**Hand-over after the visit to the palletising robot rental firm**

They build their own robots and rent them to packing plants by the month. The arms get knocked and overloaded, and they come back dirty. They want an AC servo motor with a holding brake and a multi-turn absolute encoder, 4,000 a year.

**Duty.** 2 kW: 9.55 N m at 2,000 rpm, 28.6 N m peak, 3,000 rpm top. It must creep smoothly while stacking. Their 220 V amplifier gives 13 A continuously and 40 A briefly. The shaft takes 900 N across, at mid-key, and 450 N along it, either way. Bearings should last 10,000 running hours.

**Brake.** With power off it holds 12 N m, also when worn. The 24 V output gives 1.2 A and can sag to 21.6 V.

**Fit to the reducer.** Flange 130 mm square, pilot 110 h7 and 5 high, four M8 socket screws on a 145 mm circle, put in from behind. Shaft 22 h6, standing out 55 mm, with a key 8 x 7 x 40 and an M6 thread in its end. There is reducer oil at this face.

**Room.** At most 300 mm behind the flange face, loose leads aside. On the connector side the motor may stand 90 mm from the axis; elsewhere it stays within the flange square. The arm's encoder lead joins under a dry cover.

**Mass.** 14 kg at most, as one fitter changes it.

**Surroundings.** 40 °C, carton dust, splashes: IP54. IEC 60034-1 applies.

**Service.** Their depot changes brakes and encoders with hand tools and won't pull rotors.

**Cost.** €420 works cost, encoder included.

**Our side.** We have presses, lathes, mills, grinders, winding, potting and test benches. Outside we can buy castings of all kinds, forgings, extrusions, mouldings, sheet work, gear cutting, heat treatment, plating, paint and circuit boards.

---

**What the arm asks of the shaft**

The side load settles the front bearing first. I put that bearing's middle 14 mm behind the flange face and the rear one's at 209 mm. With 900 N acting 31 mm in front of the face, the front bearing carries 900 x 240 / 195 = 1,110 N and the rear one 210 N. Add 450 N along the shaft and 100 N of preload, and a 6206 (19.5 kN) lasts about 16,000 h at 2,000 rpm. A 6006 would last about 6,500 h and miss the 10,000. The rear bearing is a 6004, free to slide under a wave washer.

The shaft is 42CrMo4. Even if only the 18 mm core beside the output keyseat counts, 28.6 N m gives 25 MPa in shear. Where it steps up to the front bearing, 33.5 mm behind the side load, 900 N bends its 22 mm with 29 MPa. At the keyseat's rear end the core sees 31. Combined with the torsion, and both trebled for the notches, that makes about 160 MPa, against 300 or more that this steel endures.

**Torque within 300 mm**

The flange square and the M8 screws fix the section. Corner flutes of 7.1 mm radius let the 13 mm screw heads and a long key pass, and what remains inside holds a stator 122 mm across. With a bore of 74, a rotor of 72 and a stack of 85, the rated torque is 14 kPa of shear on the rotor's surface. That is reasonable for magnets without forced cooling.

I weigh a distributed winding against one coil on each tooth. Distributed end turns would stand out about 30 mm at each end; my potted ends stand out 13 and 14. The difference would take most of the 36 mm I have spare, and add copper that makes no torque. So I choose twelve teeth, eight poles and tooth coils of 88 turns of 0.65 mm wire, four in parallel per phase.

Rated torque takes 11.4 A, and peak about 34 A. At 3,000 rpm the line voltage induced at that torque constant is about 150 V, which leaves room under 220 V. Each wire carries 2.85 A, or 8.6 A/mm², so the coils can't sit in air. I pot the wound stator under vacuum in filled epoxy and bond it into the housing. The copper loses 3 x 11.4² x 0.25 = 97 W cold and about 140 W hot.

Twelve slots and eight poles cog every 15 degrees. I split the rotor into two rows set 7.5 degrees apart, so that the cogs oppose each other. The key tab of the rotor sheet stands half that angle off a pole, and turning half the sheets over gives the second row from the same die. Magnets 7 mm thick are bonded between low ribs and held by glass bands.

The rotor sheet is 59 mm across its ribs, so it comes out of the stator's 74 mm bore. One die makes both from one strip, 164 sheets of each. That serves the cost aim.

**A brake the depot can reach**

I could put the brake behind the rear bearing, where it is easy to reach. That bearing would then need its own wall between stator and brake, so one more machined casting. Instead the brake sits ahead of the bearing, and its housing is also the rear end shield. The magnet body's bore is 44 mm and the bearing is 42 across, so the whole brake section draws off over the bearing while the rotor stays in. The price is lining dust beside a bearing, which is therefore sealed on both sides.

Six springs of 99 N press an armature on a splined disc with two linings of 41 mm mean radius. At a friction of 0.3 that holds 594 x 2 x 0.041 x 0.3 = 14.6 N m, and at 0.4 it holds 19. With the gap worn from 0.2 to 0.45 mm the springs still give about 570 N, and the brake 14 N m.

The worst case for lifting is that worn gap, a coil at 130 °C and 21.6 V. The coil's 23.7 ohms become 34, so 800 turns carry 0.64 A. Across two gaps of 0.45 that makes about 0.8 T in the inner pole and 790 N in all before losses in the iron, against 570. Cold at 24 V it draws 1.0 A.

Armature and counterplate are laser-cut mild steel, case-hardened and ground. Three spacers ground to one length set the gap without shims. The hub's teeth end in a cone, because the disc is slid on unseen.

**Castings, and seats that get hot**

An iron stator housing would weigh about 3 kg more than my 1.8 kg aluminium one and take the motor past 14 kg. Milling it from solid would start with a 7.7 kg block. So the stator and brake housings are gravity castings in A356. They take a T6 heat treatment, and at 4,000 a year they don't need a large pressure die. Bracket, encoder cap and connector base are small and thin, and are pressure-cast in A380.

Aluminium grows away from steel. At 80 K of rise the front seat opens by 62 x 9.5e-6 x 80 = 0.05 mm. I therefore clamp the outer ring between a shoulder and a steel plate. At 1 N m its four M3 screws would press with about 6.5 kN. At a friction of 0.1 the shoulder would then hold only 650 N, against 1,110; the plate hangs on its screws and shifts with the ring. So the screws are of class 12.9 and tightened to 2 N m, for about 13 kN and 1,300 N; whether the hot ring then stays put is to be tested. Each head presses its copper washer with 3,300 N on 16 mm², or 210 MPa. Soft copper yields below 100, so harder sealing washers must replace them. The plate is 73.2 mm across, so it goes in through the stator bore with the rotor, and its screws are driven from the flange side. The rear bearing must slide, so it gets a steel sleeve, shrunk into the brake housing.

**Bought parts, wires and water**

I buy the bearings, seals, magnets, linings, receptacles and the encoder. The encoder is a closed, calibrated unit on a 1:10 taper, with a spring mount that takes up misalignment. Its battery stays in the robot's cabinet.

Three PTFE leads are soldered to a circuit-board ring before potting. They reach out through the housing's window, plug onto the power receptacle's tabs, and their slack is glued to the potting. A fourth runs to an earth screw inside. The brake has its own receptacle on its own housing, so its wiring comes away with it. The encoder's seven wires leave through a grommet and a poured seal, and end in a free plug. A 130 mm loop inside lets the cover be held off while the lead is plugged in.

A fluororubber seal with an oil lip and a dust lip closes the shaft. It runs on the 22 mm shaft itself, as a thicker land of 28 mm would start 7 mm in front of the flange face and leave the reducer only 48 of its 55 mm. The price is that the lips pass the keyseat, so the seal is pushed on over a thin sleeve. O-rings close the casting joints, and rubber seals lie under the connectors. Slot liners stand 2.5 mm out of the stack for creepage, and the winding is tested at 1,500 V. That is the least the standard allows, as 1,000 + 2 x 220 gives only 1,440.

**Putting it together**

The potted stator is bonded into its housing and wired. The rotor goes in on a guide, with both bearings and the plate already on it, and the plate is screwed up from the front. The brake is built and run in on the bench, screwed into its housing, and slid over the rear bearing while the shaft is turned until the teeth enter. Wave washer, bearing cap and encoder follow, the rotor's angle is stored, and the cover goes on. For a brake change the depot goes back as far as the brake section, solders the new coil's two leads to the receptacle and stores the angle again afterwards.

**Check against the brief**

The open questions on the depot's amplifier and the weak spots below hold up the release, as do the plate's washers and the missing cost sum.

- Torque and speed: the current fits, 11.4 A of 13 and about 34 A of 40. Continuous torque at 40 °C, peak with hot magnets, and the brief 34 A through the 20 A receptacle are to be tested.
- Smooth creeping: to be tested.
- Bearings: met for rolling life, 16,000 h; the grease's life when hot is to be tested.
- Brake: 14 N m worn, against 12, met by calculation. Current met, 1.0 A. Lifting at 21.6 V is to be tested.
- Reducer fit: met, with flange 130, pilot 110 x 5, M8 holes on 145, key 8 x 7 x 40 and M6 thread; the shaft is 22 mm thick over all its 55 mm, the last 5 of them inside the pilot, under the seal. Tightness against the reducer's oil is to be tested.
- Room: met, 264 mm behind the face and 76.5 mm off the axis on the connector side.
- Mass: met; my first estimate is 11.5 kg, and the pieces add up to about 12.6.
- IP54: to be tested. The encoder plug is unsealed and depends on the arm's dry cover.
- IEC 60034-1: voltage test planned; temperature rise to be tested.
- Service: met for the mechanical work, which takes hand tools and a soldering iron and leaves the rotor in; missed in one point, as storing the rotor's angle in the encoder also takes an amplifier. Can the firm spare its depot one?
- Cost: not costed; bought parts, castings and our own hours must be added up against the €420 before release. The shared sheet die, the brake housing that doubles as end shield, and the cast housings serve it.

Three weak spots stay open. There is no thermistor, as the power receptacle has only four blades; the amplifier limits the current and the encoder reports overheating. Is that enough for the firm, or must we fit a thermistor and a larger receptacle? I expect the housing near 100 °C at full load, which is close to the encoder's 115; the encoder's own temperature has to be worked out. A housing that hot also burns a bare hand, so the warning label on the encoder cap bears the hot-surface sign, and the manual has the motor cool before anyone touches it. If packers can reach it on the arm, it needs a guard; can they? And a burnt winding can't be repaired: stator and housing are replaced together. That means pulling the rotor, so would the firm send such motors back to us?

design.py (build123d, millimetres) builds the pieces and their assembly, and ends with product, the parts list, where each made piece names the folder of its shop programs. Its other words: bodies: what moves as one, the first standing still; joins: how the copies of a body hold; joints: a tree, each at 0 in the pose drawn; after: joints that move first; flexible: thin and springy; stops: copies that meet at the end of a range; springs: their two ends; order: each copy with the way it comes from, and how far; show: about six seconds of the product at work; stands: false if it is held, hung or bolted down; mounted: what a wall, door or bench holds; along: threaded on before the wire is fixed; part_of: the larger machine; yearly: how many are made in a year; spec: the ratings, loads, sizes and flows of such a product; drives: what moves each axis; harnesses: wires and cables with their ends, holds and runs, cut to length. Part 1 of 3:

FILE: design.py
"""AC servo motor for a robot axis: 130 mm flange, 2 kW, holding brake, multi-turn absolute encoder.

Round pieces are built about their own Z, which points rearward; -X is the connector side and +Y is up.
Sizes named X_... are stations along the motor, from the flange face.
"""
from functools import cache
from math import acos, cos, degrees, pi, radians, sin, sqrt, tan

from build123d import *


# ---- Outline
FLANGE, FLANGE_T, FLANGE_R, EAR_EDGE_R = 130, 12, 9, 1.2
X_PARTING = FLANGE_T - EAR_EDGE_R
AXIS_Z = FLANGE / 2
X_SHIELD, X_BRACKET, X_BACK, X_END = 163, 215, 234, 264
SHOULDER, FLUTE_R, SHOULDER_R = 44.2, 7.1, 3.5  # corner flutes at the flange: they clear M8 socket heads by 0.5
HOUSING_DRAFT, SHIELD_DRAFT, BRACKET_DRAFT, CAP_DRAFT = 0.5, 0.7, 1.1, 0.9
CORE_DRAFT = 2  # in the stator room and the brake room
HOUSING_INSET = (X_SHIELD - X_PARTING) * tan(radians(HOUSING_DRAFT))
SHIELD_L, BRACKET_L = X_BRACKET - X_SHIELD, X_BACK - X_BRACKET
BRACKET_INSET = HOUSING_INSET - SHIELD_L * tan(radians(SHIELD_DRAFT))
LOBE_A, LOBE_B = 58.5, 38
TIE_HOLES = [(-LOBE_A, LOBE_B), (LOBE_B, LOBE_A), (LOBE_A, -LOBE_B), (-LOBE_B, -LOBE_A)]
BRACKET_HOLES = [(x, -y) for x, y in TIE_HOLES]
STOCK, DIE_STOCK = 1.2, 0.5  # left for machining on the gravity castings, and on the pressure die castings
WASTE = STOCK + 1  # how far a cut reaches past the finished face
LEAD = 0.5  # lead-in chamfer

# ---- Metric coarse threads: pitch, tap drill, clearance hole
PITCH = {2: 0.4, 3: 0.5, 4: 0.7, 5: 0.8, 6: 1}
TAP_DRILL = {2: 1.6, 3: 2.5, 4: 3.3, 5: 4.2, 6: 5}
CLEAR = {2: 2.4, 3: 3.4, 4: 4.5, 5: 5.5, 8: 9}
LOBE_THREAD = (5, 13, 15.5)  # size, depth of thread, depth of drill

# ---- Output face of the 130 mm servo frame: pilot 110 h7, four holes on 145, shaft 22 h6
PILOT_D, PILOT_H, MOUNT_PCD = 110, 5, 145
POCKET_R0, POCKET_R1, POCKET_FLOOR, RIB_W, POCKETS = 29, 50, 2.5, 3.5, 8
SEAL_ID, SEAL_OD, SEAL_W = 22, 47, 7  # DIN 3760; it runs on the output shaft itself
X_SEAL_SEAT = SEAL_W - PILOT_H

# ---- Front bearing 6206, located
FRONT_ID, FRONT_OD, FRONT_W, FRONT_RING_D, X_FRONT = 30, 62, 16, 40.5, 6
X_PLATE = X_FRONT + FRONT_W
JOURNAL_FIT, SEAT_PLAY = 0.005, 0.01  # k5 and H6
NECK_D, RELIEF_D, X_RELIEF, X_FLOOR, FRONT_HUB_D = 43, 55, 4, 7, 71
# The bearing plate passes the stator's bore with the rotor, and is screwed from the flange side.
PLATE_OD, PLATE_T, PLATE_LIP, PLATE_PLAY, PLATE_PCD, PLATE_SCREW, PLATE_HOLE_D = 73.2, 4.5, 1.5, 0.1, 67.2, 3, 3.2
PLATE_BOSS_D, PLATE_SINK_D, X_PLATE_SEAT, SEALING_WASHER = 10.5, 6.5, 1.5, (3.2, 6, 0.5)
X_HUB_FACE = X_PLATE - PLATE_LIP - 0.2  # the plate stays clear of the hub, so that it always clamps the outer ring
FRONT_CLIP, HUB_CLIP, CLIP_PLAY = (28.6, 1.5), (23.9, 1.2), 0.1  # DIN 471 30 and 25: groove, thickness

# ---- Stator
TEETH, STACK, SHEET, SHEETS = 12, 85, 0.5, 164
SHEET_PITCH = (STACK - SHEET) / (SHEETS - 1)  # a sheet with its bonding varnish
STATOR_OD, STATOR_ID, X_STACK = 122, 74, 34
X_STACK_END = X_STACK + STACK
TOOTH_W, SHOE_AT, YOKE_AT, SLOT_MOUTH, NEEDLE_LANE = 12, 39, 54, 4, 3  # the lane stays clear for a needle 2 wide
BOND = 0.06  # play of a bonded seat
LINER_T, LINER_R, LINER_CUFF = 0.25, 0.5, 2.5  # the cuff stands out of the stack at each end, for creepage
LINER_L = STACK + 2 * LINER_CUFF
CHEEK_T, CHEEK_H, SADDLE_H, SADDLE_R, PEG_D, PEG_H = 1.8, 11, 3.5, 1, 1.4, 2.4
PEG_AT = YOKE_AT + CHEEK_T / 2
HEEL_L, HEEL_W, DOWELS, DOWEL_D, DOWEL_L, DOWEL_HOLE = 4.5, 10, [(57.3, -2.5), (57.3, 2.5)], 2, 3, 2.1  # the insulator's seat on the yoke
SHOE_BUILD, SHOE_RAMP = 0.75, 1.8  # the winding thins to one layer at the shoe, 2.5 of creepage from the tooth's tip
COIL_TAILS, TAIL_D = [(43, -4), (50, 4)], 0.7  # start and end of a coil
RING_OD, RING_ID, BOARD_T, PEG_HOLE, TAIL_HOLE, PHASE_HOLE = 116, 76, 1.6, 2, 1, 1.8  # connection ring
X_RING = X_STACK_END + CHEEK_H
PHASE_R, PHASE_ANGLES = 46, {"U": 45, "V": 15, "W": 345}
RESIN_D, RESIN_COVER, LEAD_WELL_D, END_ROOM_D = 118, 1.8, 4, 118.4
X_RESIN_END = X_RING + BOARD_T + RESIN_COVER
SPIGOT_D, SPIGOT_PLAY, SPIGOT_L = 122.4, 0.1, 6  # H8/f7
CORD, GLAND_W, GLAND_DEPTH, GLAND_AT = 1.5, 2, 1.2, 2  # O-ring and its groove
GLAND_D = SPIGOT_D - 2 * GLAND_DEPTH
EARTH_ANGLE, EARTH_R, X_EARTH, EARTH_TILT, EARTH_SEAT_D = 213, 64.5, 142, 30, 10
EARTH_THREAD, LUG_T = (4, 8.5, 10), 0.8
LOCK_WASHER = {3: (3.2, 6, 0.4), 4: (4.3, 8, 0.5)}  # DIN 6798 A: bore, outside, thickness

# ---- Rotor
POLES, ROW_OFFSET, ROTOR_D, BAND_T = 8, 7.5, 72, 0.25
MAGNET_T, MAGNET_CROWN_R, MAGNET_GAP, POLE_RIB_W, POLE_RIB_H = 7, 13, 1.4, 1.2, 0.8
CORE_R = ROTOR_D / 2 - BAND_T - MAGNET_T
CROWN_AT = CORE_R + MAGNET_T - MAGNET_CROWN_R
ROW = STACK / 2
MAGNET_L = ROW - 0.5  # the balance rings bear on the sheets, never on a magnet
CORE_SEAT_D, CORE_KEY_W, CORE_KEY_DEPTH = 36, 5, 2
BALANCE_OD, BALANCE_T, BALANCE_PRESS = 68, 5, 0.08  # shrunk on; still tight at 120 C
OUTPUT_D, OUTPUT_L, OUTPUT_THREAD = 22, 55, (6, 20, 23)
KEY_W, KEY_H, KEY_DEPTH, OUTPUT_KEY_L, BRAKE_KEY_L, X_OUTPUT_KEY = 8, 7, 4, 40, 18, -31  # DIN 6885 A
KEYSEAT_W = KEY_W - 0.03  # P9
X_JOURNAL, COLLAR_D, WAIST_D = 2.5, 40, 31
STUB_D, STUB_L, STUB_THREAD, CENTRE_D = 9, 14, (4, 10, 12.5), 5.5
TAPER, TAPER_L = 1 / 10, 10  # the encoder's 9 mm taper

# ---- Power connector
X_POWER, BASE_L, BASE_W, BASE_R, BASE_T, BASE_SEAT = 137.5, 50, 54, 4, 5, 2.8
PAD_AT = 67
SQUEEZE = 0.2  # of gasket and grommet, once their joints are shut on solid faces
BASE_SCREWS, SOCKET_SCREWS, SOCKET_FLANGE_T = (42, 46), (24, 35), 1.5
WINDOW_L, WINDOW_W, WINDOW_R, BASE_THREAD, SOCKET_THREAD = 26, 28, 5, (3, 5.6, 6.6), (2, 3.2, 3.9)
BACK_SHELL = (WINDOW_L - 0.4, WINDOW_W - 0.4, WINDOW_R)
GASKET_EYE, GASKET_W, GASKET_T, GASKET_ROOM = (31, 41, 5), 3, 2, 0.9
SHELL_L, SHELL_W, SHELL_H, SHELL_WALL = 27, 29, 4.5, 2.2
SHELL_FLOOR, SHELL_BACK = -4, -8
SPADE_W, SPADE_T, SPADE_L, SPADE_OFFSET = 6.3, 0.8, 8, 4  # DIN 46244 tabs behind the blades
BLADE_PITCH, BLADE_W, BLADE_T = 5.5, 15, 1.2
BLADES = {net: (1.5 - k) * BLADE_PITCH for k, net in enumerate(("U", "V", "W", "PE"))}
SOCKET_AT = PAD_AT + BASE_T

# ---- Brake housing, which is the rear end shield; from its front face
SHIELD_BORE, SHIELD_FLOOR, SHIELD_WALL, SHIELD_RIBS = 115, 47, 4, 6
NOTCH_AT, NOTCH_A, NOTCH_B, NOTCH_R = 44, 53.5, 31, 4.5
BRAKE_SEAT, BRAKE_PILOT_H, REAR_HUB_D, REAR_HUB_END = 38, 4, 60, 55
REAR_ID, REAR_OD, REAR_W, REAR_RING_D, X_REAR = 20, 42, 12, 27, 203  # 6004, floating; the whole brake passes over it
SLEEVE_D, SLEEVE_PRESS, SLEEVE_RIM_D, SLEEVE_RIM_T, SLEEVE_SUNK = 47, 0.08, 50, 1.5, 0.1  # shrunk in, still tight at 150 C
SLEEVE_L = REAR_HUB_END - BRAKE_SEAT - 2 * SLEEVE_SUNK
WAVE_H, WAVE_T, WAVE_OD, WAVE_ID, WAVES = 1.5, 0.4, 41, 35, 4  # as fitted
RETAINER_OD, RETAINER_ID, RETAINER_T, RETAINER_PCD = 62, 35, 2.5, 54  # bearing cap
RETAINER_THREAD = (3, 6.5, 8)
X_RETAINER = X_SHIELD + REAR_HUB_END
RETAINER_SPIGOT = X_RETAINER - X_REAR - REAR_W - WAVE_H
X_SMALL, SMALL_DROP, SMALL_PAD_AT, SMALL_PAD_L, SMALL_PAD_W, PAD_BLEND = 201, 28, 67, 19, 30, 1
SMALL_SCREWS, SMALL_FLANGE_T = (12.5, 24), 1.2
SMALL_THREAD, SMALL_HOLE_D, SMALL_HOLE_L, SMALL_PIN_PITCH, SMALL_CUP_END = (2, 4, 4.7), 12, 23, 5, -8
SMALL_GLAND_D = SMALL_HOLE_D + 2 * GLAND_W

# ---- Spring-applied brake: 6 x 99 N on two faces at 41 mm hold 19 N m at a friction of 0.4, and 1.5 x rated torque at 0.3.
# At 130 C and 21.6 V the magnet lifts the armature until wear has opened the gap to 0.45.
BRAKE_OD, BRAKE_ID, BRAKE_PCD, YOKE_L = 108, 44, 99, 25
GROOVE_ID, GROOVE_OD, GROOVE_DEPTH = 64, 90, 20
YOKE_THREAD, SPACER_THREAD = (5, 8.5, 11), (4, 16.5, 18.5)
LEAD_R, LEAD_ANGLE, LEAD_HOLE_D = 38.5, 210, 5
SPRINGS, SPRING_POCKET_D, SPRING_POCKET = 6, 7, 16
SPRING_OD, SPRING_WIRE, SPRING_COILS, SPRING_FREE = 6.5, 1.2, 9, 22.5
AIR_GAP, ARMATURE_T, DISC_T, LINING_T, COUNTER_T, COUNTER_ID = 0.2, 5.8, 2, 1.5, 3.8, 68
FACE_STOCK = 0.1  # ground off each face of armature and counterplate
SPRING_L = SPRING_POCKET + AIR_GAP
LINING_OD, LINING_ID, SPACER_D, GUIDE_W, LUG_W = 90, 74, 8, 8.2, 12
SPACER_BORE, SPACER_SEAT_D, SPACER_SEAT_L, SPACER_SPIGOT_L, SPACER_PRESS = 4.3, 6, 3.5, 2.8, 0.025
DISC_OD = BRAKE_PCD - SPACER_D - 0.8  # off the hub, the spacers keep the disc within 0.8 of the axis
SPACER_L = AIR_GAP + ARMATURE_T + DISC_T + 2 * LINING_T  # all ground, for a gap of 0.2 to 0.26 without shims
X_YOKE = X_SHIELD + BRAKE_SEAT - YOKE_L
X_ARMATURE = X_YOKE - AIR_GAP - ARMATURE_T
X_DISC = X_ARMATURE - LINING_T - DISC_T
X_COUNTER = X_YOKE - SPACER_L - COUNTER_T
BOBBIN_L, BOBBIN_T, BOBBIN_PLAY = 19, 1, 0.4
MODULE, SPLINES, SPLINE_PLAY, SPLINE_L = 2, 24, 0.12, 10
PITCH_R = MODULE * SPLINES / 2
HUB_L, HUB_SEAT_D, HUB_COLLAR_D = 20, 25, 38
HUB_CONE, HUB_OVERRUN = 5, 1  # the teeth run on past the disc, and end in a 45 degree cone down to under their roots
X_HUB = X_DISC + DISC_T + HUB_OVERRUN + HUB_CONE - HUB_L

# ---- Rear bracket, cap and wire outlet
WELL_D, WELL_DEPTH, WELL_EDGE, CHANNEL_W, CHANNEL_R = 71, 4.5, 0.7, 23, 1
BRACKET_WALL, BRACKET_HOLE_D = 3, 50
X_CAP = X_BACK - WELL_DEPTH
LOBE_CORES = [((-57.5, 37), 8), ((-59.3, 28.5), 5), ((-59.3, -29.5), 5)]  # place and diameter, at each side
CAP_L, CAP_D, CAP_EDGE_R, DIMPLE_D, DIMPLE_DEPTH = X_END - X_CAP, 70.6, 5, 38, 2
CAP_WALL, CAP_END_T, CAP_PCD, CAP_BOSS_D, CAP_THREAD = 3, 2.5, 57, 6, (3, 6.5, 8)
CAP_RING_ID = 65  # O-ring
OUTLET_AT, OUTLET_L, OUTLET_W, OUTLET_T, OUTLET_SCREWS = 35.5, 33.5, 20, 5, (26, 12.5)
X_OUTLET = X_CAP + CAP_L / 2
OUTLET_WINDOW, OUTLET_SEAT, WIRE_OFFSET, GROMMET_HOLE = (17, 11), 3, 3.5, 2.7  # the plug passes the window; the hole squeezes the wires
CAP_FLAT_AT, CAP_WINDOW, CAP_WINDOW_R, GROMMET_RIM, GROMMET_RIM_T, GROMMET_T = 29.1, (16, 11.5), 3, (21, 15), 2, 3
OUTLET_THREAD, OUTLET_SEAL_T = (2, 3.7, 4.4), 5
PLUG_L, PLUG_W, PLUG_H, PLUG_TAIL, PLUG_TAIL_H = 14, 12.5, 10.5, 6, 7.5
PLUG_AT, PLUG_WAY, PLUG_ACROSS = (283, -45.5, AXIS_Z - 24.5), Vector(0.82, 0.29, -0.49).normalized(), Vector(0.46, -0.85, 0.25)

# ---- Bought encoder of the 35 mm size, with its stator coupling; from the front face of its body
MOUNT_T, MOUNT_OD, MOUNT_ID, MOUNT_BEND_R = 0.3, 45.5, 36.5, 0.8
LEG_AT, LEG_W, LEG_L, FOOT_END, FOOT_SPREAD = 20.5, 16, 9, 30, 10
X_MOUNT = X_RETAINER + RETAINER_T
ENC_GAP, ENC_L, ENC_OD, ENC_LUG_L, ENC_ACCESS_D = 1, 28, 35, 3, 8
X_ENCODER = X_MOUNT + ENC_GAP
ENC_HUB_D, ENC_HUB_END, ENC_SOCKET_R, ENC_STEP = 12, 20.5, 11, 9
X_STUB = X_REAR + REAR_W + 1
X_TAPER = X_STUB + STUB_L - TAPER_L

# ---- Labels, drawn without their print
LABEL_T, LABEL_R, NAMEPLATE, X_NAMEPLATE, NAMEPLATE_Y = 0.1, 1, (33, 45), 83, 6.5
WARNING_LABEL, SERIAL_LABEL, SERIAL_Y = (23, 23), (13, 26), 54.5


# ======== Sketches and tools that several pieces share

def polar(r, angle):
    return r * cos(radians(angle)), r * sin(radians(angle))


def circle_of(pcd, count, start=0):
    return [polar(pcd / 2, start + k * 360 / count) for k in range(count)]


def corners(pitches):
    return [(i * pitches[0] / 2, j * pitches[1] / 2) for i, j in ((-1, 1), (1, 1), (1, -1), (-1, -1))]


def rise(length, angle):
    return length * tan(radians(angle))


def level(z):
    return Plane.XY.offset(z)


def side_plane(off_axis, z, y=0):
    """A face on the connector side: its x runs rearward, its y up."""
    return Plane((-off_axis, y, z), x_dir=(0, 0, 1), z_dir=(-1, 0, 0))


def half_section(*points):
    """Half section of a round piece through (r, z); a third number rounds that corner."""
    with BuildSketch(Plane.XZ) as section:
        Polygon(*[p[:2] for p in points], align=None)
        for r, z, radius in (p for p in points if len(p) == 3):
            fillet(section.vertices().sort_by_distance((r, z, 0))[0], radius)
    return section.sketch


def ring_section(inner_d, outer_d, length, edge=0, start=0):
    """Half section of a plain ring, with its edges broken."""
    with BuildSketch(Plane.XZ) as section:
        with Locations((inner_d / 2, start)):
            Rectangle((outer_d - inner_d) / 2, length, align=Align.MIN)
        if edge:
            chamfer(section.vertices(), edge)
    return section.sketch


def frame_section(z, inset):
    """The motor's square section with its four flutes, drawn in by the draft."""
    across, lobe = FLANGE - 2 * inset, 2 * (SHOULDER - inset)
    with BuildSketch(level(z)) as section:
        Rectangle(across, lobe)
        Rectangle(lobe, across)
        by_radius = section.vertices().sort_by_distance((0, 0, 0))
        fillet(by_radius[4:], SHOULDER_R - inset)
        fillet(section.vertices().sort_by_distance((0, 0, 0))[:4], FLUTE_R + inset)
    return section.sketch


def grown(eye, by):
    return eye[0] + 2 * by, eye[1] + 2 * by, eye[2] + by


def frame_round(eye, inner, outer):
    """A frame round a rounded rectangle (length, width, radius), between two distances from it."""
    with BuildSketch() as frame:
        RectangleRounded(*grown(eye, outer))
        RectangleRounded(*grown(eye, inner), mode=Mode.SUBTRACT)
    return frame.sketch


def drafted(sketch, length, angle):
    """A prism from the sketch, whose sides lean in by the angle."""
    base = Plane(sketch.faces()[0])
    with BuildPart() as prisms:
        for face in sketch.faces():
            with BuildPart():
                prism = extrude(face, length, dir=base.z_dir)
                draft(prism.faces().filter_by(base, reverse=True), base, angle if length > 0 else -angle)
    return prisms.part


def tapped(size, thread, drill):
    """A blind tapped hole below its mouth, ending in the drill's point."""
    core = TAP_DRILL[size] / 2
    with BuildPart() as hole:
        revolve(half_section((0, 0), (0, -drill - rise(core, 20)), (core, -drill), (core, -thread), (size / 2, -thread), (size / 2, 0)), Axis.Z)
    return hole.part


def spline_outline(root_r, tip_r, thicker):
    """Involute teeth of the brake spline, 20 degrees, with a tooth on +X."""
    base_r = PITCH_R * cos(radians(20))

    def half_angle(r):
        roll = acos(base_r / max(r, base_r))
        return degrees((pi * MODULE / 2 + thicker) / (2 * PITCH_R) + tan(radians(20)) - radians(20) - tan(roll) + roll)

    step, foot_r = 360 / SPLINES, max(root_r, base_r)
    with BuildSketch() as outline:
        with BuildLine():
            for k in range(SPLINES):
                def flank(r, way, tooth=k):
                    return polar(r, tooth * step + way * half_angle(r))
                for way in (-1, 1):
                    ThreePointArc(flank(foot_r, way), flank(PITCH_R, way), flank(tip_r, way))
                    if root_r < base_r:
                        Line(flank(root_r, way), flank(base_r, way))
                ThreePointArc(flank(tip_r, -1), polar(tip_r, k * step), flank(tip_r, 1))
                ThreePointArc(flank(root_r, 1), polar(root_r, (k + 0.5) * step), flank(root_r, -1, k + 1))
        make_face()
    return outline.sketch


PLATE_HOLES = circle_of(PLATE_PCD, 4, 45)
MOUNT_HOLES = circle_of(MOUNT_PCD, 4, 45)
YOKE_HOLES, SPACER_HOLES = circle_of(BRAKE_PCD, 3), circle_of(BRAKE_PCD, 3, 60)
SPRING_HOLES = circle_of(BRAKE_PCD, SPRINGS, 30)
BEARING_CAP_HOLES = circle_of(RETAINER_PCD, 2)
FOOT_HOLES = circle_of(RETAINER_PCD, 2, 90 - FOOT_SPREAD) + circle_of(RETAINER_PCD, 2, 90 + FOOT_SPREAD)
RETAINER_HOLES = BEARING_CAP_HOLES + FOOT_HOLES
CAP_HOLES = circle_of(CAP_PCD, 4, 45)
PHASE_HOLES = [polar(PHASE_R, angle) for angle in PHASE_ANGLES.values()]
LEAD_HOLE = polar(LEAD_R, LEAD_ANGLE)
EARTH_SEAT = Plane((*polar(EARTH_R, EARTH_ANGLE), X_EARTH),
                   x_dir=(*polar(-cos(radians(EARTH_TILT)), EARTH_ANGLE), -sin(radians(EARTH_TILT))),
                   z_dir=(*polar(-sin(radians(EARTH_TILT)), EARTH_ANGLE), cos(radians(EARTH_TILT))))


# ======== Castings

@cache
def housing_casting():
    front, rear = -PILOT_H - STOCK, X_SHIELD + STOCK
    pilot_r, mouth_r, seat_r, hub_top = PILOT_D / 2 + STOCK, SPIGOT_D / 2 - STOCK, FRONT_OD / 2 - STOCK, X_HUB_FACE + STOCK
    with BuildPart() as casting:
        with BuildSketch(level(X_PARTING), mode=Mode.PRIVATE) as flange:
            RectangleRounded(FLANGE, FLANGE, FLANGE_R)
        add(drafted(flange.sketch, EAR_EDGE_R, 10))
        fillet(casting.edges().group_by(Axis.Z)[-1], EAR_EDGE_R)
        add(drafted(flange.sketch, -X_PARTING - STOCK, 1.4))
        extrude(frame_section(X_PARTING, 0), rear - X_PARTING, taper=HOUSING_DRAFT)
        revolve(half_section((0, front), (pilot_r, front), (pilot_r + 0.2, 0), (0, 0)), Axis.Z)
        # stator room, bearing hub and seal neck
        revolve(half_section((0, front), (SEAL_OD / 2 - STOCK, front), (SEAL_OD / 2 - STOCK - 0.4, X_SEAL_SEAT - STOCK), (NECK_D / 2 - STOCK - 0.3, X_SEAL_SEAT - STOCK),
                             (NECK_D / 2 - STOCK, X_FRONT + STOCK), (seat_r - 0.7, X_FRONT + STOCK, 1.5), (seat_r, hub_top), (FRONT_HUB_D / 2, hub_top), (FRONT_HUB_D / 2 + 0.7, X_FLOOR, 1.5),
                             (mouth_r - rise(rear - X_FLOOR, CORE_DRAFT), X_FLOOR, 3), (mouth_r, rear), (0, rear)), Axis.Z, mode=Mode.SUBTRACT)
        with BuildSketch(level(X_FLOOR)):
            with Locations(circle_of(FRONT_HUB_D - 1, 4, 45)):
                Circle(PLATE_BOSS_D / 2)
        extrude(amount=hub_top - X_FLOOR, taper=2.5)
        # ribbed pockets in the pilot, with bosses for the plate screws
        with BuildSketch(level(front), mode=Mode.PRIVATE) as pockets:
            Circle(POCKET_R1)
            Circle(POCKET_R0, mode=Mode.SUBTRACT)
            with PolarLocations(POCKET_R1 / 2, POCKETS):
                Rectangle(POCKET_R1 + 2, RIB_W, mode=Mode.SUBTRACT)
            with Locations(PLATE_HOLES):
                Circle(PLATE_BOSS_D / 2, mode=Mode.SUBTRACT)
            fillet(pockets.vertices(), 2)
        with BuildPart(mode=Mode.SUBTRACT) as cores:
            extrude(pockets.sketch, POCKET_FLOOR - front, taper=3.5)
            fillet(cores.edges().group_by(Axis.Z)[-1], 1.2)
        # connector pad and lead window
        with BuildSketch(side_plane(PAD_AT - 4, X_POWER), mode=Mode.PRIVATE) as pad:
            RectangleRounded(BASE_L + 0.3, BASE_W + 0.3, BASE_R)
        add(drafted(pad.sketch, 4 + STOCK, 2.3))
        with BuildSketch(side_plane(PAD_AT + STOCK, X_POWER), mode=Mode.PRIVATE) as window:
            RectangleRounded(WINDOW_L + 1.5, WINDOW_W + 1.5, WINDOW_R)
        add(drafted(window.sketch, -13, 3), mode=Mode.SUBTRACT)
    return casting.part


# Bored in one chucking on the finished pilot, from the mouth inward: spigot seat, stator seat, room for the end turns; bearing seat, relief, neck
STATOR_BORE = [(SPIGOT_D / 2 + LEAD, X_SHIELD), (SPIGOT_D / 2, X_SHIELD - 1.4), (SPIGOT_D / 2, X_STACK_END + 2), (STATOR_OD / 2, X_STACK_END + 1), (STATOR_OD / 2, X_STACK),
               (END_ROOM_D / 2, X_STACK), (END_ROOM_D / 2, X_HUB_FACE)]
FRONT_SEAT_R = (FRONT_OD + SEAT_PLAY) / 2
FRONT_BORE = [(FRONT_SEAT_R + LEAD, X_HUB_FACE), (FRONT_SEAT_R, X_HUB_FACE - LEAD), (FRONT_SEAT_R, X_FRONT), (RELIEF_D / 2, X_FRONT), (RELIEF_D / 2, X_RELIEF)]
SEAL_BORE = [(SEAL_OD / 2 + LEAD, -PILOT_H), (SEAL_OD / 2, 1 - PILOT_H), (SEAL_OD / 2, X_SEAL_SEAT), (NECK_D / 2, X_SEAL_SEAT), (NECK_D / 2, X_RELIEF)]


def make_stator_housing():
    with BuildPart() as housing:
        add(housing_casting())
        revolve(half_section((0, -PILOT_H - WASTE), (FLANGE, -PILOT_H - WASTE), (FLANGE, 0), (PILOT_D / 2, 0), (PILOT_D / 2, LEAD - PILOT_H), (PILOT_D / 2 - LEAD, -PILOT_H),
                             *SEAL_BORE, *FRONT_BORE[::-1], *STATOR_BORE[::-1],
                             (FLANGE, X_SHIELD), (FLANGE, X_SHIELD + WASTE), (0, X_SHIELD + WASTE)), Axis.Z, mode=Mode.SUBTRACT)
        with BuildSketch():
            with Locations(MOUNT_HOLES):
                Circle(CLEAR[8] / 2)
        extrude(amount=FLANGE_T, mode=Mode.SUBTRACT)
        with Locations(Plane((0, 0, -PILOT_H), z_dir=(0, 0, -1))), Locations(PLATE_HOLES):
            CounterBoreHole(PLATE_HOLE_D / 2, PLATE_SINK_D / 2, PILOT_H + X_PLATE_SEAT, PILOT_H + X_PLATE)
        with Locations(level(X_SHIELD)), Locations(TIE_HOLES):
            add(tapped(*LOBE_THREAD), mode=Mode.SUBTRACT)
        split(bisect_by=side_plane(PAD_AT, 0), keep=Keep.BOTTOM)
        with Locations(side_plane(PAD_AT, X_POWER)), Locations(corners(BASE_SCREWS)):
            add(tapped(*BASE_THREAD), mode=Mode.SUBTRACT)
        # earth seat, slanted so that a driver reaches it through the mouth
        with Locations(EARTH_SEAT):
            Cylinder(EARTH_SEAT_D / 2, 25, align=(Align.CENTER, Align.CENTER, Align.MIN), mode=Mode.SUBTRACT)
            add(tapped(*EARTH_THREAD), mode=Mode.SUBTRACT)
    return housing.part


@cache
def brake_housing_casting():
    front, rear = -SPIGOT_L - STOCK, SHIELD_L + SPIGOT_L + STOCK
    spigot_r, bore_r, hub_r, seat_r = SPIGOT_D / 2 + STOCK, SHIELD_BORE / 2, REAR_HUB_D / 2, SLEEVE_D / 2 - STOCK
    back, seat, hub_end = SHIELD_FLOOR + SHIELD_WALL, BRAKE_SEAT - STOCK, REAR_HUB_END + STOCK
    with BuildPart() as casting:
        add(drafted(frame_section(SHIELD_L + STOCK, BRACKET_INSET), -SHIELD_L - 2 * STOCK, SHIELD_DRAFT))
        revolve(half_section((0, front), (spigot_r, front), (spigot_r + 0.25, 0), (spigot_r + 0.25, SHIELD_L), (spigot_r, rear), (0, rear)), Axis.Z)
        # brake room, bearing hub and the hollow behind the wall
        revolve(half_section((0, front), (bore_r, front), (bore_r - rise(SHIELD_FLOOR - front, CORE_DRAFT), SHIELD_FLOOR, 1.5), (hub_r + 0.5, SHIELD_FLOOR, 1.5), (hub_r, seat),
                             (seat_r, seat), (seat_r - 0.65, SHIELD_L + STOCK), (seat_r, hub_end), (hub_r, hub_end), (hub_r + 0.5, back, 1.5),
                             (bore_r - 0.5, back, 1.5), (bore_r, rear), (0, rear)), Axis.Z, mode=Mode.SUBTRACT)
        # ribs and bosses that carry the brake, with lands that centre it
        with BuildSketch(level(SHIELD_FLOOR), mode=Mode.PRIVATE) as ribs:
            with PolarLocations((hub_r + bore_r) / 2, SHIELD_RIBS):
                Rectangle(bore_r - hub_r + 3, RIB_W + 1)
        add(drafted(ribs.sketch, seat - SHIELD_FLOOR, 3))
        with BuildSketch(level(SHIELD_FLOOR), mode=Mode.PRIVATE) as bosses:
            with Locations(YOKE_HOLES):
                Circle(6)
        add(drafted(bosses.sketch, seat - SHIELD_FLOOR, 3))
        with BuildSketch(level(SHIELD_FLOOR), mode=Mode.PRIVATE) as lands:
            with PolarLocations(BRAKE_OD / 2 + 2.5, SHIELD_RIBS):
                Rectangle(9, 7)
        add(drafted(lands.sketch, BRAKE_SEAT - BRAKE_PILOT_H - SHIELD_FLOOR, 3))
        # pad of the brake connector
        with BuildSketch(side_plane(SMALL_PAD_AT - 6, X_SMALL - X_SHIELD, -SMALL_DROP), mode=Mode.PRIVATE) as pad:
            RectangleRounded(SMALL_PAD_L + 0.5, SMALL_PAD_W + 0.5, 3)
        boss = drafted(pad.sketch, 6 + STOCK, 2.3)
        add(boss)
        # its foot blends into the flat, as far as the shoulder
        with BuildPart() as blend:
            with BuildSketch(level(SHIELD_L + STOCK), mode=Mode.PRIVATE) as flat:
                with Locations((BRACKET_INSET - FLANGE / 2, 0)):
                    Rectangle(5, FLANGE / 2, align=(Align.MIN, Align.MAX))
            add(drafted(flat.sketch, -SHIELD_L, SHIELD_DRAFT))
            add(boss)
            fillet(blend.edges(Select.NEW), PAD_BLEND)
            split(bisect_by=Plane.XZ.offset(SHOULDER - SHOULDER_R), keep=Keep.BOTTOM)
    return casting.part


def spigot_waste(face, way):
    """Half section of what is turned off at one end of the brake housing: it leaves the joint face and a spigot with its O-ring groove."""
    r = (SPIGOT_D - SPIGOT_PLAY) / 2
    steps = [(FLANGE, 0), (r, 0), (r, GLAND_AT), (GLAND_D / 2, GLAND_AT), (GLAND_D / 2, GLAND_AT + GLAND_W), (r, GLAND_AT + GLAND_W),
             (r, SPIGOT_L - LEAD), (r - LEAD, SPIGOT_L), (SHIELD_BORE / 2 - 1, SPIGOT_L), (SHIELD_BORE / 2 - 1, SPIGOT_L + WASTE), (FLANGE, SPIGOT_L + WASTE)]
    return half_section(*[(radius, face + way * z) for radius, z in steps])


# Bored in one chucking with the front spigot: brake pilot and seat, then the seat of the bearing sleeve
BRAKE_PILOT = [(BRAKE_OD / 2 + LEAD, BRAKE_SEAT - BRAKE_PILOT_H), (BRAKE_OD / 2, BRAKE_SEAT - BRAKE_PILOT_H + LEAD), (BRAKE_OD / 2, BRAKE_SEAT)]
SLEEVE_STOP, SLEEVE_RECESS_R = BRAKE_SEAT + SLEEVE_SUNK + SLEEVE_RIM_T, SLEEVE_RIM_D / 2 + LEAD
REAR_BORE = [(SLEEVE_RECESS_R, BRAKE_SEAT), (SLEEVE_RECESS_R, SLEEVE_STOP), (SLEEVE_D / 2 + LEAD, SLEEVE_STOP), (SLEEVE_D / 2, SLEEVE_STOP + LEAD), (SLEEVE_D / 2, REAR_HUB_END)]


def make_brake_housing():
    pad = side_plane(SMALL_PAD_AT, X_SMALL - X_SHIELD, -SMALL_DROP)
    with BuildPart() as housing:
        add(brake_housing_casting())
        revolve(spigot_waste(0, -1), Axis.Z, mode=Mode.SUBTRACT)
        revolve(spigot_waste(SHIELD_L, 1), Axis.Z, mode=Mode.SUBTRACT)
        revolve(half_section((0, BRAKE_SEAT - BRAKE_PILOT_H), *BRAKE_PILOT, *REAR_BORE, (RETAINER_OD / 2 + 2, REAR_HUB_END),
                             (RETAINER_OD / 2 + 2, REAR_HUB_END + WASTE), (0, REAR_HUB_END + WASTE)), Axis.Z, mode=Mode.SUBTRACT)
        # notches for the heads of the tie screws
        with BuildSketch(level(NOTCH_AT)):
            with PolarLocations(0, 4), Locations((-NOTCH_A, NOTCH_B)):
                RectangleRounded(25, 25, NOTCH_R, align=(Align.MAX, Align.MIN))
        extrude(amount=SHIELD_L - NOTCH_AT, mode=Mode.SUBTRACT)
        with Locations(level(NOTCH_AT)), Locations(TIE_HOLES + YOKE_HOLES):
            Hole(CLEAR[5] / 2)
        with Locations(level(SHIELD_L)), Locations(BRACKET_HOLES):
            add(tapped(*LOBE_THREAD), mode=Mode.SUBTRACT)
        with Locations(level(REAR_HUB_END)), Locations(RETAINER_HOLES):
            add(tapped(*RETAINER_THREAD), mode=Mode.SUBTRACT)
        split(bisect_by=pad, keep=Keep.BOTTOM)
        with Locations(pad):
            CounterBoreHole(SMALL_HOLE_D / 2, SMALL_GLAND_D / 2, GLAND_DEPTH, SMALL_HOLE_L)
            with Locations(corners(SMALL_SCREWS)):
                add(tapped(*SMALL_THREAD), mode=Mode.SUBTRACT)
    return housing.part


def well_outline(z, grow):
    """The cap's well in the bracket, with the cable channel that runs out to the connector side."""
    with BuildSketch(level(z)) as outline:
        Circle(WELL_D / 2 - DIE_STOCK + grow)
        Rectangle(FLANGE / 2 + 5, CHANNEL_W + 2 * (grow - DIE_STOCK), align=(Align.MAX, Align.CENTER))
        fillet(outline.vertices().filter_by(lambda v: -WELL_D < 1.5 * v.X < 0), 2)
    return outline.sketch


@cache
def bracket_casting():
    floor, mouth_r = BRACKET_L - WELL_DEPTH, SPIGOT_D / 2 - DIE_STOCK
    inside = BRACKET_L - BRACKET_WALL
    with BuildPart() as hollow:
        revolve(half_section((0, -DIE_STOCK), (mouth_r, -DIE_STOCK), (mouth_r - 0.7, inside), (0, inside)), Axis.Z)
        extrude(well_outline(inside, BRACKET_WALL + DIE_STOCK), -WELL_DEPTH, taper=4.5, mode=Mode.SUBTRACT)
        fillet(hollow.edges().group_by(Axis.Z)[-1], 1.5)
    with BuildPart() as casting:
        extrude(frame_section(-DIE_STOCK, BRACKET_INSET), BRACKET_L + DIE_STOCK, taper=BRACKET_DRAFT)
        fillet(casting.edges().group_by(Axis.Z)[-1], 0.8)
        add(hollow.part, mode=Mode.SUBTRACT)
        extrude(well_outline(BRACKET_L, 0.2), DIE_STOCK - WELL_DEPTH, taper=4.5, mode=Mode.SUBTRACT)
        with BuildSketch(level(floor - BRACKET_WALL)):
            Circle(BRACKET_HOLE_D / 2 - DIE_STOCK)
        extrude(amount=BRACKET_WALL + DIE_STOCK, taper=5, mode=Mode.SUBTRACT)
        # the lobes are cored out from the joint face
        with BuildSketch(level(-DIE_STOCK)):
            for spot, d in LOBE_CORES + [(BRACKET_HOLES[0], CLEAR[5] - DIE_STOCK)]:
                with PolarLocations(0, 4), Locations(spot):
                    Circle(d / 2)
        extrude(amount=inside + DIE_STOCK, taper=2.4, mode=Mode.SUBTRACT)
    return casting.part


BRACKET_BORE = [(SPIGOT_D / 2 + LEAD, 0), (SPIGOT_D / 2, 1.4), (SPIGOT_D / 2, SPIGOT_L + 1), (SPIGOT_D / 2 - 2, SPIGOT_L + 3)]


def well_wall(r):
    """A wall of well or channel from the floor up, with its bevelled rim."""
    return [(r, BRACKET_L - WELL_DEPTH), (r, BRACKET_L - WELL_EDGE), (r + WELL_EDGE, BRACKET_L)]


def make_rear_bracket():
    floor = BRACKET_L - WELL_DEPTH
    with BuildPart() as bracket:
        add(bracket_casting())
        revolve(half_section((0, -WASTE), (FLANGE, -WASTE), (FLANGE, 0), *BRACKET_BORE, (0, SPIGOT_L + 3)), Axis.Z, mode=Mode.SUBTRACT)
        revolve(half_section((0, floor), *well_wall(WELL_D / 2), (0, BRACKET_L)), Axis.Z, mode=Mode.SUBTRACT)
        with BuildSketch(Plane.YZ) as channel:
            wall = well_wall(CHANNEL_W / 2)
            Polygon(*wall, *[(-y, z) for y, z in wall[::-1]], align=None)
            fillet(channel.vertices().group_by(Axis.Y)[0], CHANNEL_R)
        extrude(amount=-FLANGE, mode=Mode.SUBTRACT)
        revolve(ring_section(CAP_RING_ID, CAP_RING_ID + 2 * GLAND_W, GLAND_DEPTH, start=floor - GLAND_DEPTH), Axis.Z, mode=Mode.SUBTRACT)
        Hole(BRACKET_HOLE_D / 2)
        with Locations(BRACKET_HOLES):
            Hole(CLEAR[5] / 2)
        with Locations(CAP_HOLES):
            Hole(CLEAR[3] / 2)
    return bracket.part


@cache
def cap_casting():
    r, roof = CAP_D / 2, CAP_L - CAP_END_T
    with BuildPart() as hollow:
        with BuildSketch(level(-DIE_STOCK)) as mouth:
            Circle(r - CAP_WALL)
            with PolarLocations(CAP_PCD / 2 + 4, 4, 45):
                SlotCenterToCenter(8, CAP_BOSS_D, mode=Mode.SUBTRACT)
            fillet([v for v in mouth.vertices() if Vector(v).length > r - CAP_WALL - 0.01 and abs(v.Y) > 1], 1.5)
        extrude(amount=roof + DIE_STOCK, taper=1.5)
        with BuildSketch(Plane.XZ):
            Polygon((-r, -DIE_STOCK), (-CAP_FLAT_AT - 1, -DIE_STOCK), (-CAP_FLAT_AT, CAP_L), (-r, CAP_L), align=None)
        extrude(amount=r, both=True, mode=Mode.SUBTRACT)
        revolve(half_section((0, roof - DIMPLE_DEPTH), (DIMPLE_D / 2 + 1.5, roof - DIMPLE_DEPTH), (DIMPLE_D / 2 + 3.5, roof), (0, roof)), Axis.Z, mode=Mode.SUBTRACT)
    with BuildPart() as casting:
        revolve(half_section((0, -DIE_STOCK), (r, -DIE_STOCK), (r - rise(CAP_L + DIE_STOCK, CAP_DRAFT), CAP_L, CAP_EDGE_R), (DIMPLE_D / 2, CAP_L, 0.6),
                             (DIMPLE_D / 2 - 0.3, CAP_L - DIMPLE_DEPTH, 0.8), (0, CAP_L - DIMPLE_DEPTH)), Axis.Z)
        # pad for the outlet block
        with BuildSketch(level(-DIE_STOCK)):
            with Locations((-OUTLET_AT - 0.9, 0)):
                Rectangle(9, OUTLET_W + 0.6, align=(Align.MIN, Align.CENTER))
        extrude(amount=OUTLET_L + 2 * DIE_STOCK, taper=CAP_DRAFT)
        add(hollow.part, mode=Mode.SUBTRACT)
    return casting.part


def make_encoder_cap():
    pad = side_plane(OUTLET_AT, CAP_L / 2)
    with BuildPart() as cap:
        add(cap_casting())
        split(bisect_by=Plane.XY)
        split(bisect_by=pad, keep=Keep.BOTTOM)
        with Locations(Plane((0, 0, 0), z_dir=(0, 0, -1))), Locations(CAP_HOLES):
            add(tapped(*CAP_THREAD), mode=Mode.SUBTRACT)
        with BuildSketch(pad):
            RectangleRounded(*CAP_WINDOW, CAP_WINDOW_R)
        extrude(amount=CAP_FLAT_AT - OUTLET_AT, mode=Mode.SUBTRACT)
        with Locations(pad), Locations(corners(OUTLET_SCREWS)):
            add(tapped(*OUTLET_THREAD), mode=Mode.SUBTRACT)
    return cap.part


@cache
def connector_base_casting():
    with BuildPart() as casting:
        with BuildSketch():
            RectangleRounded(BASE_L, BASE_W, BASE_R)
        extrude(amount=BASE_T, taper=3)
        fillet(casting.edges().group_by(Axis.Z)[-1], 1)
        with BuildSketch(level(BASE_T)):
            with Locations(corners((BASE_SCREWS[0] + 7, BASE_SCREWS[1] + 7))):
                RectangleRounded(15.5, 15.5, 4.2)
        extrude(amount=BASE_SEAT - BASE_T, taper=6, mode=Mode.SUBTRACT)
        with BuildSketch():
            RectangleRounded(WINDOW_L + 0.7, WINDOW_W + 0.7, WINDOW_R)
        extrude(amount=BASE_T, taper=5, mode=Mode.SUBTRACT)
        # groove for the power gasket and recess for the receptacle's O-ring
        add(drafted(frame_round(GASKET_EYE, -GASKET_ROOM, GASKET_W + GASKET_ROOM), (1 - SQUEEZE) * GASKET_T, 7), mode=Mode.SUBTRACT)
        with BuildSketch(level(BASE_T)):
            RectangleRounded(*grown(BACK_SHELL, GLAND_W + 0.1))
        extrude(amount=-GLAND_DEPTH, taper=7, mode=Mode.SUBTRACT)
    return casting.part


def make_connector_base():
    with BuildPart() as base:
        add(connector_base_casting())
        with Locations(corners(BASE_SCREWS)):
            Hole(CLEAR[3] / 2)
        with Locations(level(BASE_T)), Locations(corners(SOCKET_SCREWS)):
            add(tapped(*SOCKET_THREAD), mode=Mode.SUBTRACT)
    return base.part


# ======== Gaskets, outlet and labels

def make_power_gasket():
    with BuildPart() as gasket:
        extrude(frame_round(GASKET_EYE, 0, GASKET_W), GASKET_T)
    return gasket.part


def make_outlet_block():
    with BuildPart() as block:
        with BuildSketch():
            RectangleRounded(OUTLET_L, OUTLET_W, 3)
        extrude(amount=OUTLET_T, taper=1.5)
        fillet(block.edges().group_by(Axis.Z)[-1], 0.5)
        with BuildSketch():
            RectangleRounded(OUTLET_WINDOW[0] + 0.2, OUTLET_WINDOW[1] + 0.2, 2)
        extrude(amount=OUTLET_T, taper=1, mode=Mode.SUBTRACT)
        # the recess is shallower than the grommet's rim, and squeezes it by a fifth
        with BuildSketch():
            RectangleRounded(*grown((*GROMMET_RIM, 3), 0.5))
        extrude(amount=(1 - SQUEEZE) * GROMMET_RIM_T, taper=2, mode=Mode.SUBTRACT)
        with Locations(level(OUTLET_T)), Locations(corners(OUTLET_SCREWS)):
            CounterBoreHole(CLEAR[2] / 2, 2.1, OUTLET_T - OUTLET_SEAT)
        with Locations(level(OUTLET_T)), GridLocations(OUTLET_SCREWS[0], 0, 2, 1):  # cored out between the screws
            Hole(1.8, OUTLET_T - OUTLET_SEAT)
    return block.part


def make_grommet():
    with BuildPart() as grommet:
        with BuildSketch():
            RectangleRounded(*GROMMET_RIM, 3)
        extrude(amount=GROMMET_RIM_T)
        with BuildSketch():
            RectangleRounded(*OUTLET_WINDOW, 2)
        extrude(amount=GROMMET_T, taper=1)
        with Locations((WIRE_OFFSET, 0)):
            Hole(GROMMET_HOLE / 2)
    return grommet.part


def make_outlet_seal():
    # poured into the cap's window against the grommet; it also fills the gaps between the wires
    with BuildPart() as resin:
        with BuildSketch():
            RectangleRounded(*CAP_WINDOW, CAP_WINDOW_R)
            with Locations((WIRE_OFFSET, 0)):
                Circle(GROMMET_HOLE / 2, mode=Mode.SUBTRACT)
        extrude(amount=-OUTLET_SEAL_T)
    return resin.part


def label(size):
    with BuildPart() as film:
        with BuildSketch():
            RectangleRounded(*size, LABEL_R)
        extrude(amount=LABEL_T)
    return film.part


def make_nameplate():
    return label(NAMEPLATE)


def make_warning_label():
    return label(WARNING_LABEL)


def make_serial_label():
    return label(SERIAL_LABEL)


# ======== Stator

def tooth_root(inset):
    """Where the tooth's flank meets the slot's floor, an arc of radius YOKE_AT that leaves an even yoke."""
    flank = TOOTH_W / 2 + inset
    return sqrt((YOKE_AT - inset) ** 2 - flank ** 2), flank


def slot_face(*corners):
    """A face through corners of the slot; from one tooth's root to the next it follows the floor's arc."""
    points = [Vector(p) for p in corners]
    with BuildSketch() as face:
        with BuildLine():
            for a, b in zip(points, points[1:] + points[:1]):
                if min(a.length, b.length) > YOKE_AT - 2 * LINER_T:
                    ThreePointArc(a, (a + b).normalized() * a.length, b)
                else:
                    Line(a, b)
        make_face()
    return face.sketch


def slot_outline():
    """One slot, between the tooth on +X and the next; it runs on into the bore."""
    half = 180 / TEETH
    lip = SLOT_MOUTH / 2 / cos(radians(half))
    side = [Vector(u, v) for u, v in ((SHOE_AT - 5, rise(SHOE_AT - 5, half) - lip), (SHOE_AT, rise(SHOE_AT, half) - lip), (SHOE_AT, TOOTH_W / 2), tooth_root(0))]
    other = [Vector(p.X, -p.Y).rotate(Axis.Z, 2 * half) for p in side[::-1]]
    return [(p.X, p.Y) for p in (*side, *other)]


SLOT_CORNERS, SLOT_CORNER_R = (2, 3, 4, 5), 0.3


def make_stator_lamination():
    with BuildSketch() as slot:
        add(slot_face(*slot_outline()))
        fillet([slot.vertices().sort_by_distance(slot_outline()[k])[0] for k in SLOT_CORNERS], SLOT_CORNER_R)
    with BuildPart() as sheet:
        with BuildSketch():
            Circle((STATOR_OD - BOND) / 2)
            Circle(STATOR_ID / 2, mode=Mode.SUBTRACT)
            with PolarLocations(0, TEETH):
                add(slot.sketch, mode=Mode.SUBTRACT)
            with PolarLocations(0, TEETH), Locations(DOWELS):  # they clock the sheets in the bonding jig, and take the insulators' dowels
                Circle(DOWEL_HOLE / 2, mode=Mode.SUBTRACT)
        extrude(amount=SHEET)
    return sheet.part


def lane_edge(u):
    """How far from its tooth's middle the needle's lane begins, at u along the tooth."""
    return rise(u, 180 / TEETH) - NEEDLE_LANE / 2 / cos(pi / TEETH)


def liner_path(inset):
    """Corners of the slot's wall, from one tooth's shoe round to the next one's."""
    side = [Vector(SHOE_AT + inset, lane_edge(SHOE_AT)), Vector(SHOE_AT + inset, TOOTH_W / 2 + inset), Vector(tooth_root(inset))]
    return [*side, *[Vector(p.X, -p.Y).rotate(Axis.Z, 360 / TEETH) for p in side[::-1]]]

def make_slot_liner():
    outer, inner = liner_path(0), liner_path(LINER_T)
    with BuildPart() as liner:
        with BuildSketch() as film:
            add(slot_face(*outer, *inner[::-1]))
            for path, radius in ((inner, LINER_R), (outer, LINER_R + LINER_T)):
                fillet([film.vertices().sort_by_distance(corner)[0] for corner in path[1:-1]], radius)
        extrude(amount=LINER_L)
    return liner.part


def cheeks():
    with BuildSketch() as both:
        for u in (SHOE_AT - CHEEK_T, YOKE_AT):
            with Locations((u, 0)):
                Rectangle(CHEEK_T, 2 * lane_edge(u), align=(Align.MIN, Align.CENTER))
    return both.sketch


def heel():
    with BuildSketch() as foot:
        with Locations((YOKE_AT + HEEL_L, 0)):
            Rectangle(HEEL_L, HEEL_W, align=(Align.MAX, Align.CENTER))
    return foot.sketch


def make_tooth_insulator():
    """It stands on the tooth's end with nothing in the slot, so that the coil lies on the liner all along."""
    with BuildPart() as insulator:
        with BuildSketch(Plane.YZ.offset(SHOE_AT - CHEEK_T / 2)) as saddle:
            Rectangle(TOOTH_W, SADDLE_H, align=(Align.CENTER, Align.MIN))
            fillet(saddle.vertices().group_by(Axis.Y)[-1], SADDLE_R)
        extrude(amount=YOKE_AT - SHOE_AT + CHEEK_T)
        extrude(cheeks(), CHEEK_H, taper=0.7)
        extrude(heel(), CHEEK_T)
        with Locations(DOWELS):
            Cylinder(DOWEL_D / 2, DOWEL_L, align=(Align.CENTER, Align.CENTER, Align.MAX))
        chamfer(insulator.edges().group_by(Axis.Z)[0], 0.3)
        # peg for the connection ring
        with BuildSketch(level(CHEEK_H)):
            with Locations((PEG_AT, 0)):
                Circle(PEG_D / 2)
        extrude(amount=PEG_H, taper=3)
    return insulator.part


EYE_W, EYE_L = TOOTH_W + 2 * LINER_T, STACK + 2 * SADDLE_H


@cache
def coil_envelope():
    """The outside of a coil, with both ends of its wire."""
    shoe = SHOE_AT + LINER_T
    with BuildPart() as envelope:
        for u in (shoe, shoe + SHOE_RAMP, YOKE_AT):
            build = SHOE_BUILD if u == shoe else lane_edge(u) - EYE_W / 2
            with BuildSketch(Plane.YZ.offset(u)):
                RectangleRounded(EYE_W + 2 * build, EYE_L + 2 * build, SADDLE_R + build)
        loft(ruled=True)
        Cylinder(YOKE_AT - LINER_T, STACK + 2 * CHEEK_H, rotation=(0, 0, 180), mode=Mode.INTERSECT)
        with BuildSketch(level(EYE_L / 2 + 1)):
            with Locations(COIL_TAILS):
                Circle(TAIL_D / 2)
        extrude(amount=CHEEK_H + BOARD_T - SADDLE_H)
    return envelope.part


def make_stator_coil():
    """88 turns of 0.65 mm wire, 1 ohm, drawn as their envelope, of which 48 % is copper"""
    with BuildPart() as coil:
        add(coil_envelope())
        with BuildSketch(Plane.YZ):
            RectangleRounded(EYE_W, EYE_L, SADDLE_R)
        extrude(amount=YOKE_AT, mode=Mode.SUBTRACT)
        chamfer(coil.edges(Select.NEW), LINER_R)
    return coil.part


def make_stator_potting():
    """Epoxy, cast under vacuum round a mandrel: it closes the slots, parts the phases, and embeds end turns, joints and connection ring."""
    # it also soaks the coils, and closes round the pegs and the three leads
    half, ring_at = STACK / 2, STACK / 2 + CHEEK_H
    mouth, lips, lined = slot_outline(), liner_path(0), liner_path(LINER_T)
    lined_slot = slot_face(*mouth[:2], lips[0], *lined, lips[-1], *mouth[-2:])
    with BuildPart() as wound_tooth:
        extrude(level(half) * cheeks(), CHEEK_H)
        extrude(level(half) * heel(), CHEEK_T)
        with Locations((SHOE_AT, 0, half)):
            Box(YOKE_AT - SHOE_AT, TOOTH_W, SADDLE_H, align=(Align.MIN, Align.CENTER, Align.MIN))
        with BuildSketch(level(half)):
            add(slot_face(*lips, *lined[::-1]))
        extrude(amount=LINER_CUFF)
        with Locations((PEG_AT, 0, ring_at)):
            Cylinder(PEG_D / 2, PEG_H, align=(Align.CENTER, Align.CENTER, Align.MIN))
        mirror(about=Plane.XY)
        add(coil_envelope())
    with BuildPart() as resin:
        revolve(ring_section(STATOR_ID, RESIN_D, CHEEK_H + RESIN_COVER, start=-ring_at - RESIN_COVER), Axis.Z)
        revolve(ring_section(STATOR_ID, RESIN_D, CHEEK_H + BOARD_T + RESIN_COVER, start=half), Axis.Z)
        ends = resin.edges().group_by(Axis.Z)
        chamfer(ends[0] + ends[-1], 2 * LEAD)
        with BuildSketch():
            with PolarLocations(0, TEETH):
                add(lined_slot)
            Circle(STATOR_ID / 2, mode=Mode.SUBTRACT)
        extrude(amount=half, both=True)
        with PolarLocations(0, TEETH):
            add(wound_tooth.part, mode=Mode.SUBTRACT)
        revolve(ring_section(RING_ID, RING_OD, BOARD_T, start=ring_at), Axis.Z, mode=Mode.SUBTRACT)
        with BuildSketch(level(ring_at + BOARD_T)):
            with Locations(PHASE_HOLES):
                Circle(LEAD_WELL_D / 2)
        extrude(amount=RESIN_COVER, mode=Mode.SUBTRACT)
    return resin.part


def make_connection_ring():
    with BuildPart() as board:
        with BuildSketch():
            Circle(RING_OD / 2)
            Circle(RING_ID / 2, mode=Mode.SUBTRACT)
            with PolarLocations(PEG_AT, TEETH):
                Circle(PEG_HOLE / 2, mode=Mode.SUBTRACT)
            with PolarLocations(0, TEETH), Locations(COIL_TAILS):
                Circle(TAIL_HOLE / 2, mode=Mode.SUBTRACT)
            with Locations(PHASE_HOLES):
                Circle(PHASE_HOLE / 2, mode=Mode.SUBTRACT)
        extrude(amount=BOARD_T)
    return board.part


# ======== Rotor

X_CORE_END = X_STACK_END + BALANCE_T + 2  # the rear balance ring is shrunk on against the stack, wherever that ends
# Steps of the shaft from the output end: diameter, and the station where it ends
SHAFT_STEPS = [(OUTPUT_D, X_JOURNAL), (FRONT_ID + JOURNAL_FIT, X_PLATE), (COLLAR_D, X_STACK - BALANCE_T),
               (CORE_SEAT_D, X_CORE_END), (WAIST_D, X_HUB), (HUB_SEAT_D, X_REAR), (REAR_ID + JOURNAL_FIT, X_STUB), (STUB_D, X_TAPER)]
STUB_TAPER = [(STUB_D / 2, X_TAPER), ((STUB_D - TAPER * TAPER_L) / 2, X_TAPER + TAPER_L)]
CLIP_GROOVES = [(d, t + CLIP_PLAY, start) for (d, t), start in ((FRONT_CLIP, X_FRONT - FRONT_CLIP[1] - CLIP_PLAY), (HUB_CLIP, X_HUB + HUB_L))]
X_BRAKE_KEY = X_HUB + HUB_L / 2
CORE_KEY_FROM, CORE_KEY_TO = X_STACK - 3, X_CORE_END + 3


def shaft_profile():
    """(r, z) along the shaft from the output end; each step has a lead-in."""
    points = [(OUTPUT_D / 2 - 1, -OUTPUT_L), (OUTPUT_D / 2, 1 - OUTPUT_L)]
    for (d, end), (next_d, _) in zip(SHAFT_STEPS, SHAFT_STEPS[1:]):
        if next_d > d:
            points += [(d / 2, end), (next_d / 2 - 0.3, end), (next_d / 2, end + LEAD)]
        else:
            points += [(d / 2, end - LEAD), (d / 2 - LEAD, end), (next_d / 2, end)]
    return points + STUB_TAPER


def make_shaft():
    tail = X_STUB + STUB_L
    with BuildPart() as shaft:
        revolve(half_section((0, -OUTPUT_L), *shaft_profile(), (0, tail)), Axis.Z)
        for d, width, start in CLIP_GROOVES:
            revolve(ring_section(d, COLLAR_D, width, start=start), Axis.Z, mode=Mode.SUBTRACT)
        for floor, middle, length, width in ((OUTPUT_D / 2 - KEY_DEPTH, X_OUTPUT_KEY, OUTPUT_KEY_L, KEYSEAT_W), (HUB_SEAT_D / 2 - KEY_DEPTH, X_BRAKE_KEY, BRAKE_KEY_L, KEYSEAT_W),
                                             (CORE_SEAT_D / 2 - CORE_KEY_DEPTH, (CORE_KEY_FROM + CORE_KEY_TO) / 2, CORE_KEY_TO - CORE_KEY_FROM, CORE_KEY_W)):
            with BuildSketch(Plane.ZX.offset(floor)):
                with Locations((middle, 0)):
                    SlotOverall(length, width)
            extrude(amount=KEY_H, mode=Mode.SUBTRACT)
        with Locations(Plane((0, 0, -OUTPUT_L), z_dir=(0, 0, -1))):
            add(tapped(*OUTPUT_THREAD), mode=Mode.SUBTRACT)
        with Locations(level(tail)):
            add(tapped(*STUB_THREAD), mode=Mode.SUBTRACT)
            CounterSinkHole(1, CENTRE_D / 2, STUB_L / 2, 60)
    return shaft.part


CORE_HOLE_D, CORE_HOLE_AT = 7.5, 23.3  # under the poles, where the flux parts
TAB_W, TAB_AT = CORE_KEY_W - 0.1, CORE_SEAT_D / 2 - CORE_KEY_DEPTH + 0.2
FIRST_RIB = ROW_OFFSET / 2 + 180 / POLES


def make_rotor_lamination():
    """The poles stand half the row offset from the key tab, so the stack that is turned over gives the second row."""
    with BuildPart() as sheet:
        with BuildSketch():
            Circle(CORE_R)
            with PolarLocations(CORE_R, POLES, FIRST_RIB):
                Rectangle(2 * POLE_RIB_H, POLE_RIB_W)
            Circle((CORE_SEAT_D + BOND) / 2, mode=Mode.SUBTRACT)
            with PolarLocations(CORE_HOLE_AT, POLES, ROW_OFFSET / 2):
                Circle(CORE_HOLE_D / 2, mode=Mode.SUBTRACT)
            with Locations((0, TAB_AT)):
                Rectangle(TAB_W, CORE_KEY_DEPTH, align=(Align.CENTER, Align.MIN))
        extrude(amount=SHEET)
    return sheet.part


def make_magnet():
    half = 180 / POLES
    apex = MAGNET_GAP / 2 / sin(radians(half))
    with BuildPart() as magnet:
        with BuildSketch():
            with Locations((CROWN_AT, 0)):
                Circle(MAGNET_CROWN_R)
            Polygon((apex, 0), (apex + ROTOR_D, -rise(ROTOR_D, half)), (apex + ROTOR_D, rise(ROTOR_D, half)), align=None, mode=Mode.INTERSECT)
            Circle(CORE_R, mode=Mode.SUBTRACT)
        extrude(amount=MAGNET_L / 2, both=True)
    return magnet.part


def make_magnet_band():
    """Glass tape, drawn taut from crown to crown."""
    with BuildPart() as band:
        for radius, mode in ((MAGNET_CROWN_R + BAND_T, Mode.ADD), (MAGNET_CROWN_R, Mode.SUBTRACT)):
            with BuildSketch() as hull:
                RegularPolygon(CROWN_AT + radius / cos(pi / POLES), POLES)
                fillet(hull.vertices(), radius)
            extrude(amount=ROW / 2 - 2, both=True, mode=mode)
    return band.part


def make_balance_ring():
    with BuildPart() as ring:
        revolve(ring_section(CORE_SEAT_D - BALANCE_PRESS, BALANCE_OD, BALANCE_T, LEAD), Axis.Z)
    return ring.part


# The lip centres the plate on the bearing's outer ring.
PLATE_RECESS_R = (FRONT_OD + PLATE_PLAY) / 2
PLATE_BORE = [(PLATE_RECESS_R + 0.2, -PLATE_LIP), (PLATE_RECESS_R, 0.3 - PLATE_LIP), (PLATE_RECESS_R, 0), (RELIEF_D / 2, 0), (RELIEF_D / 2, PLATE_T)]
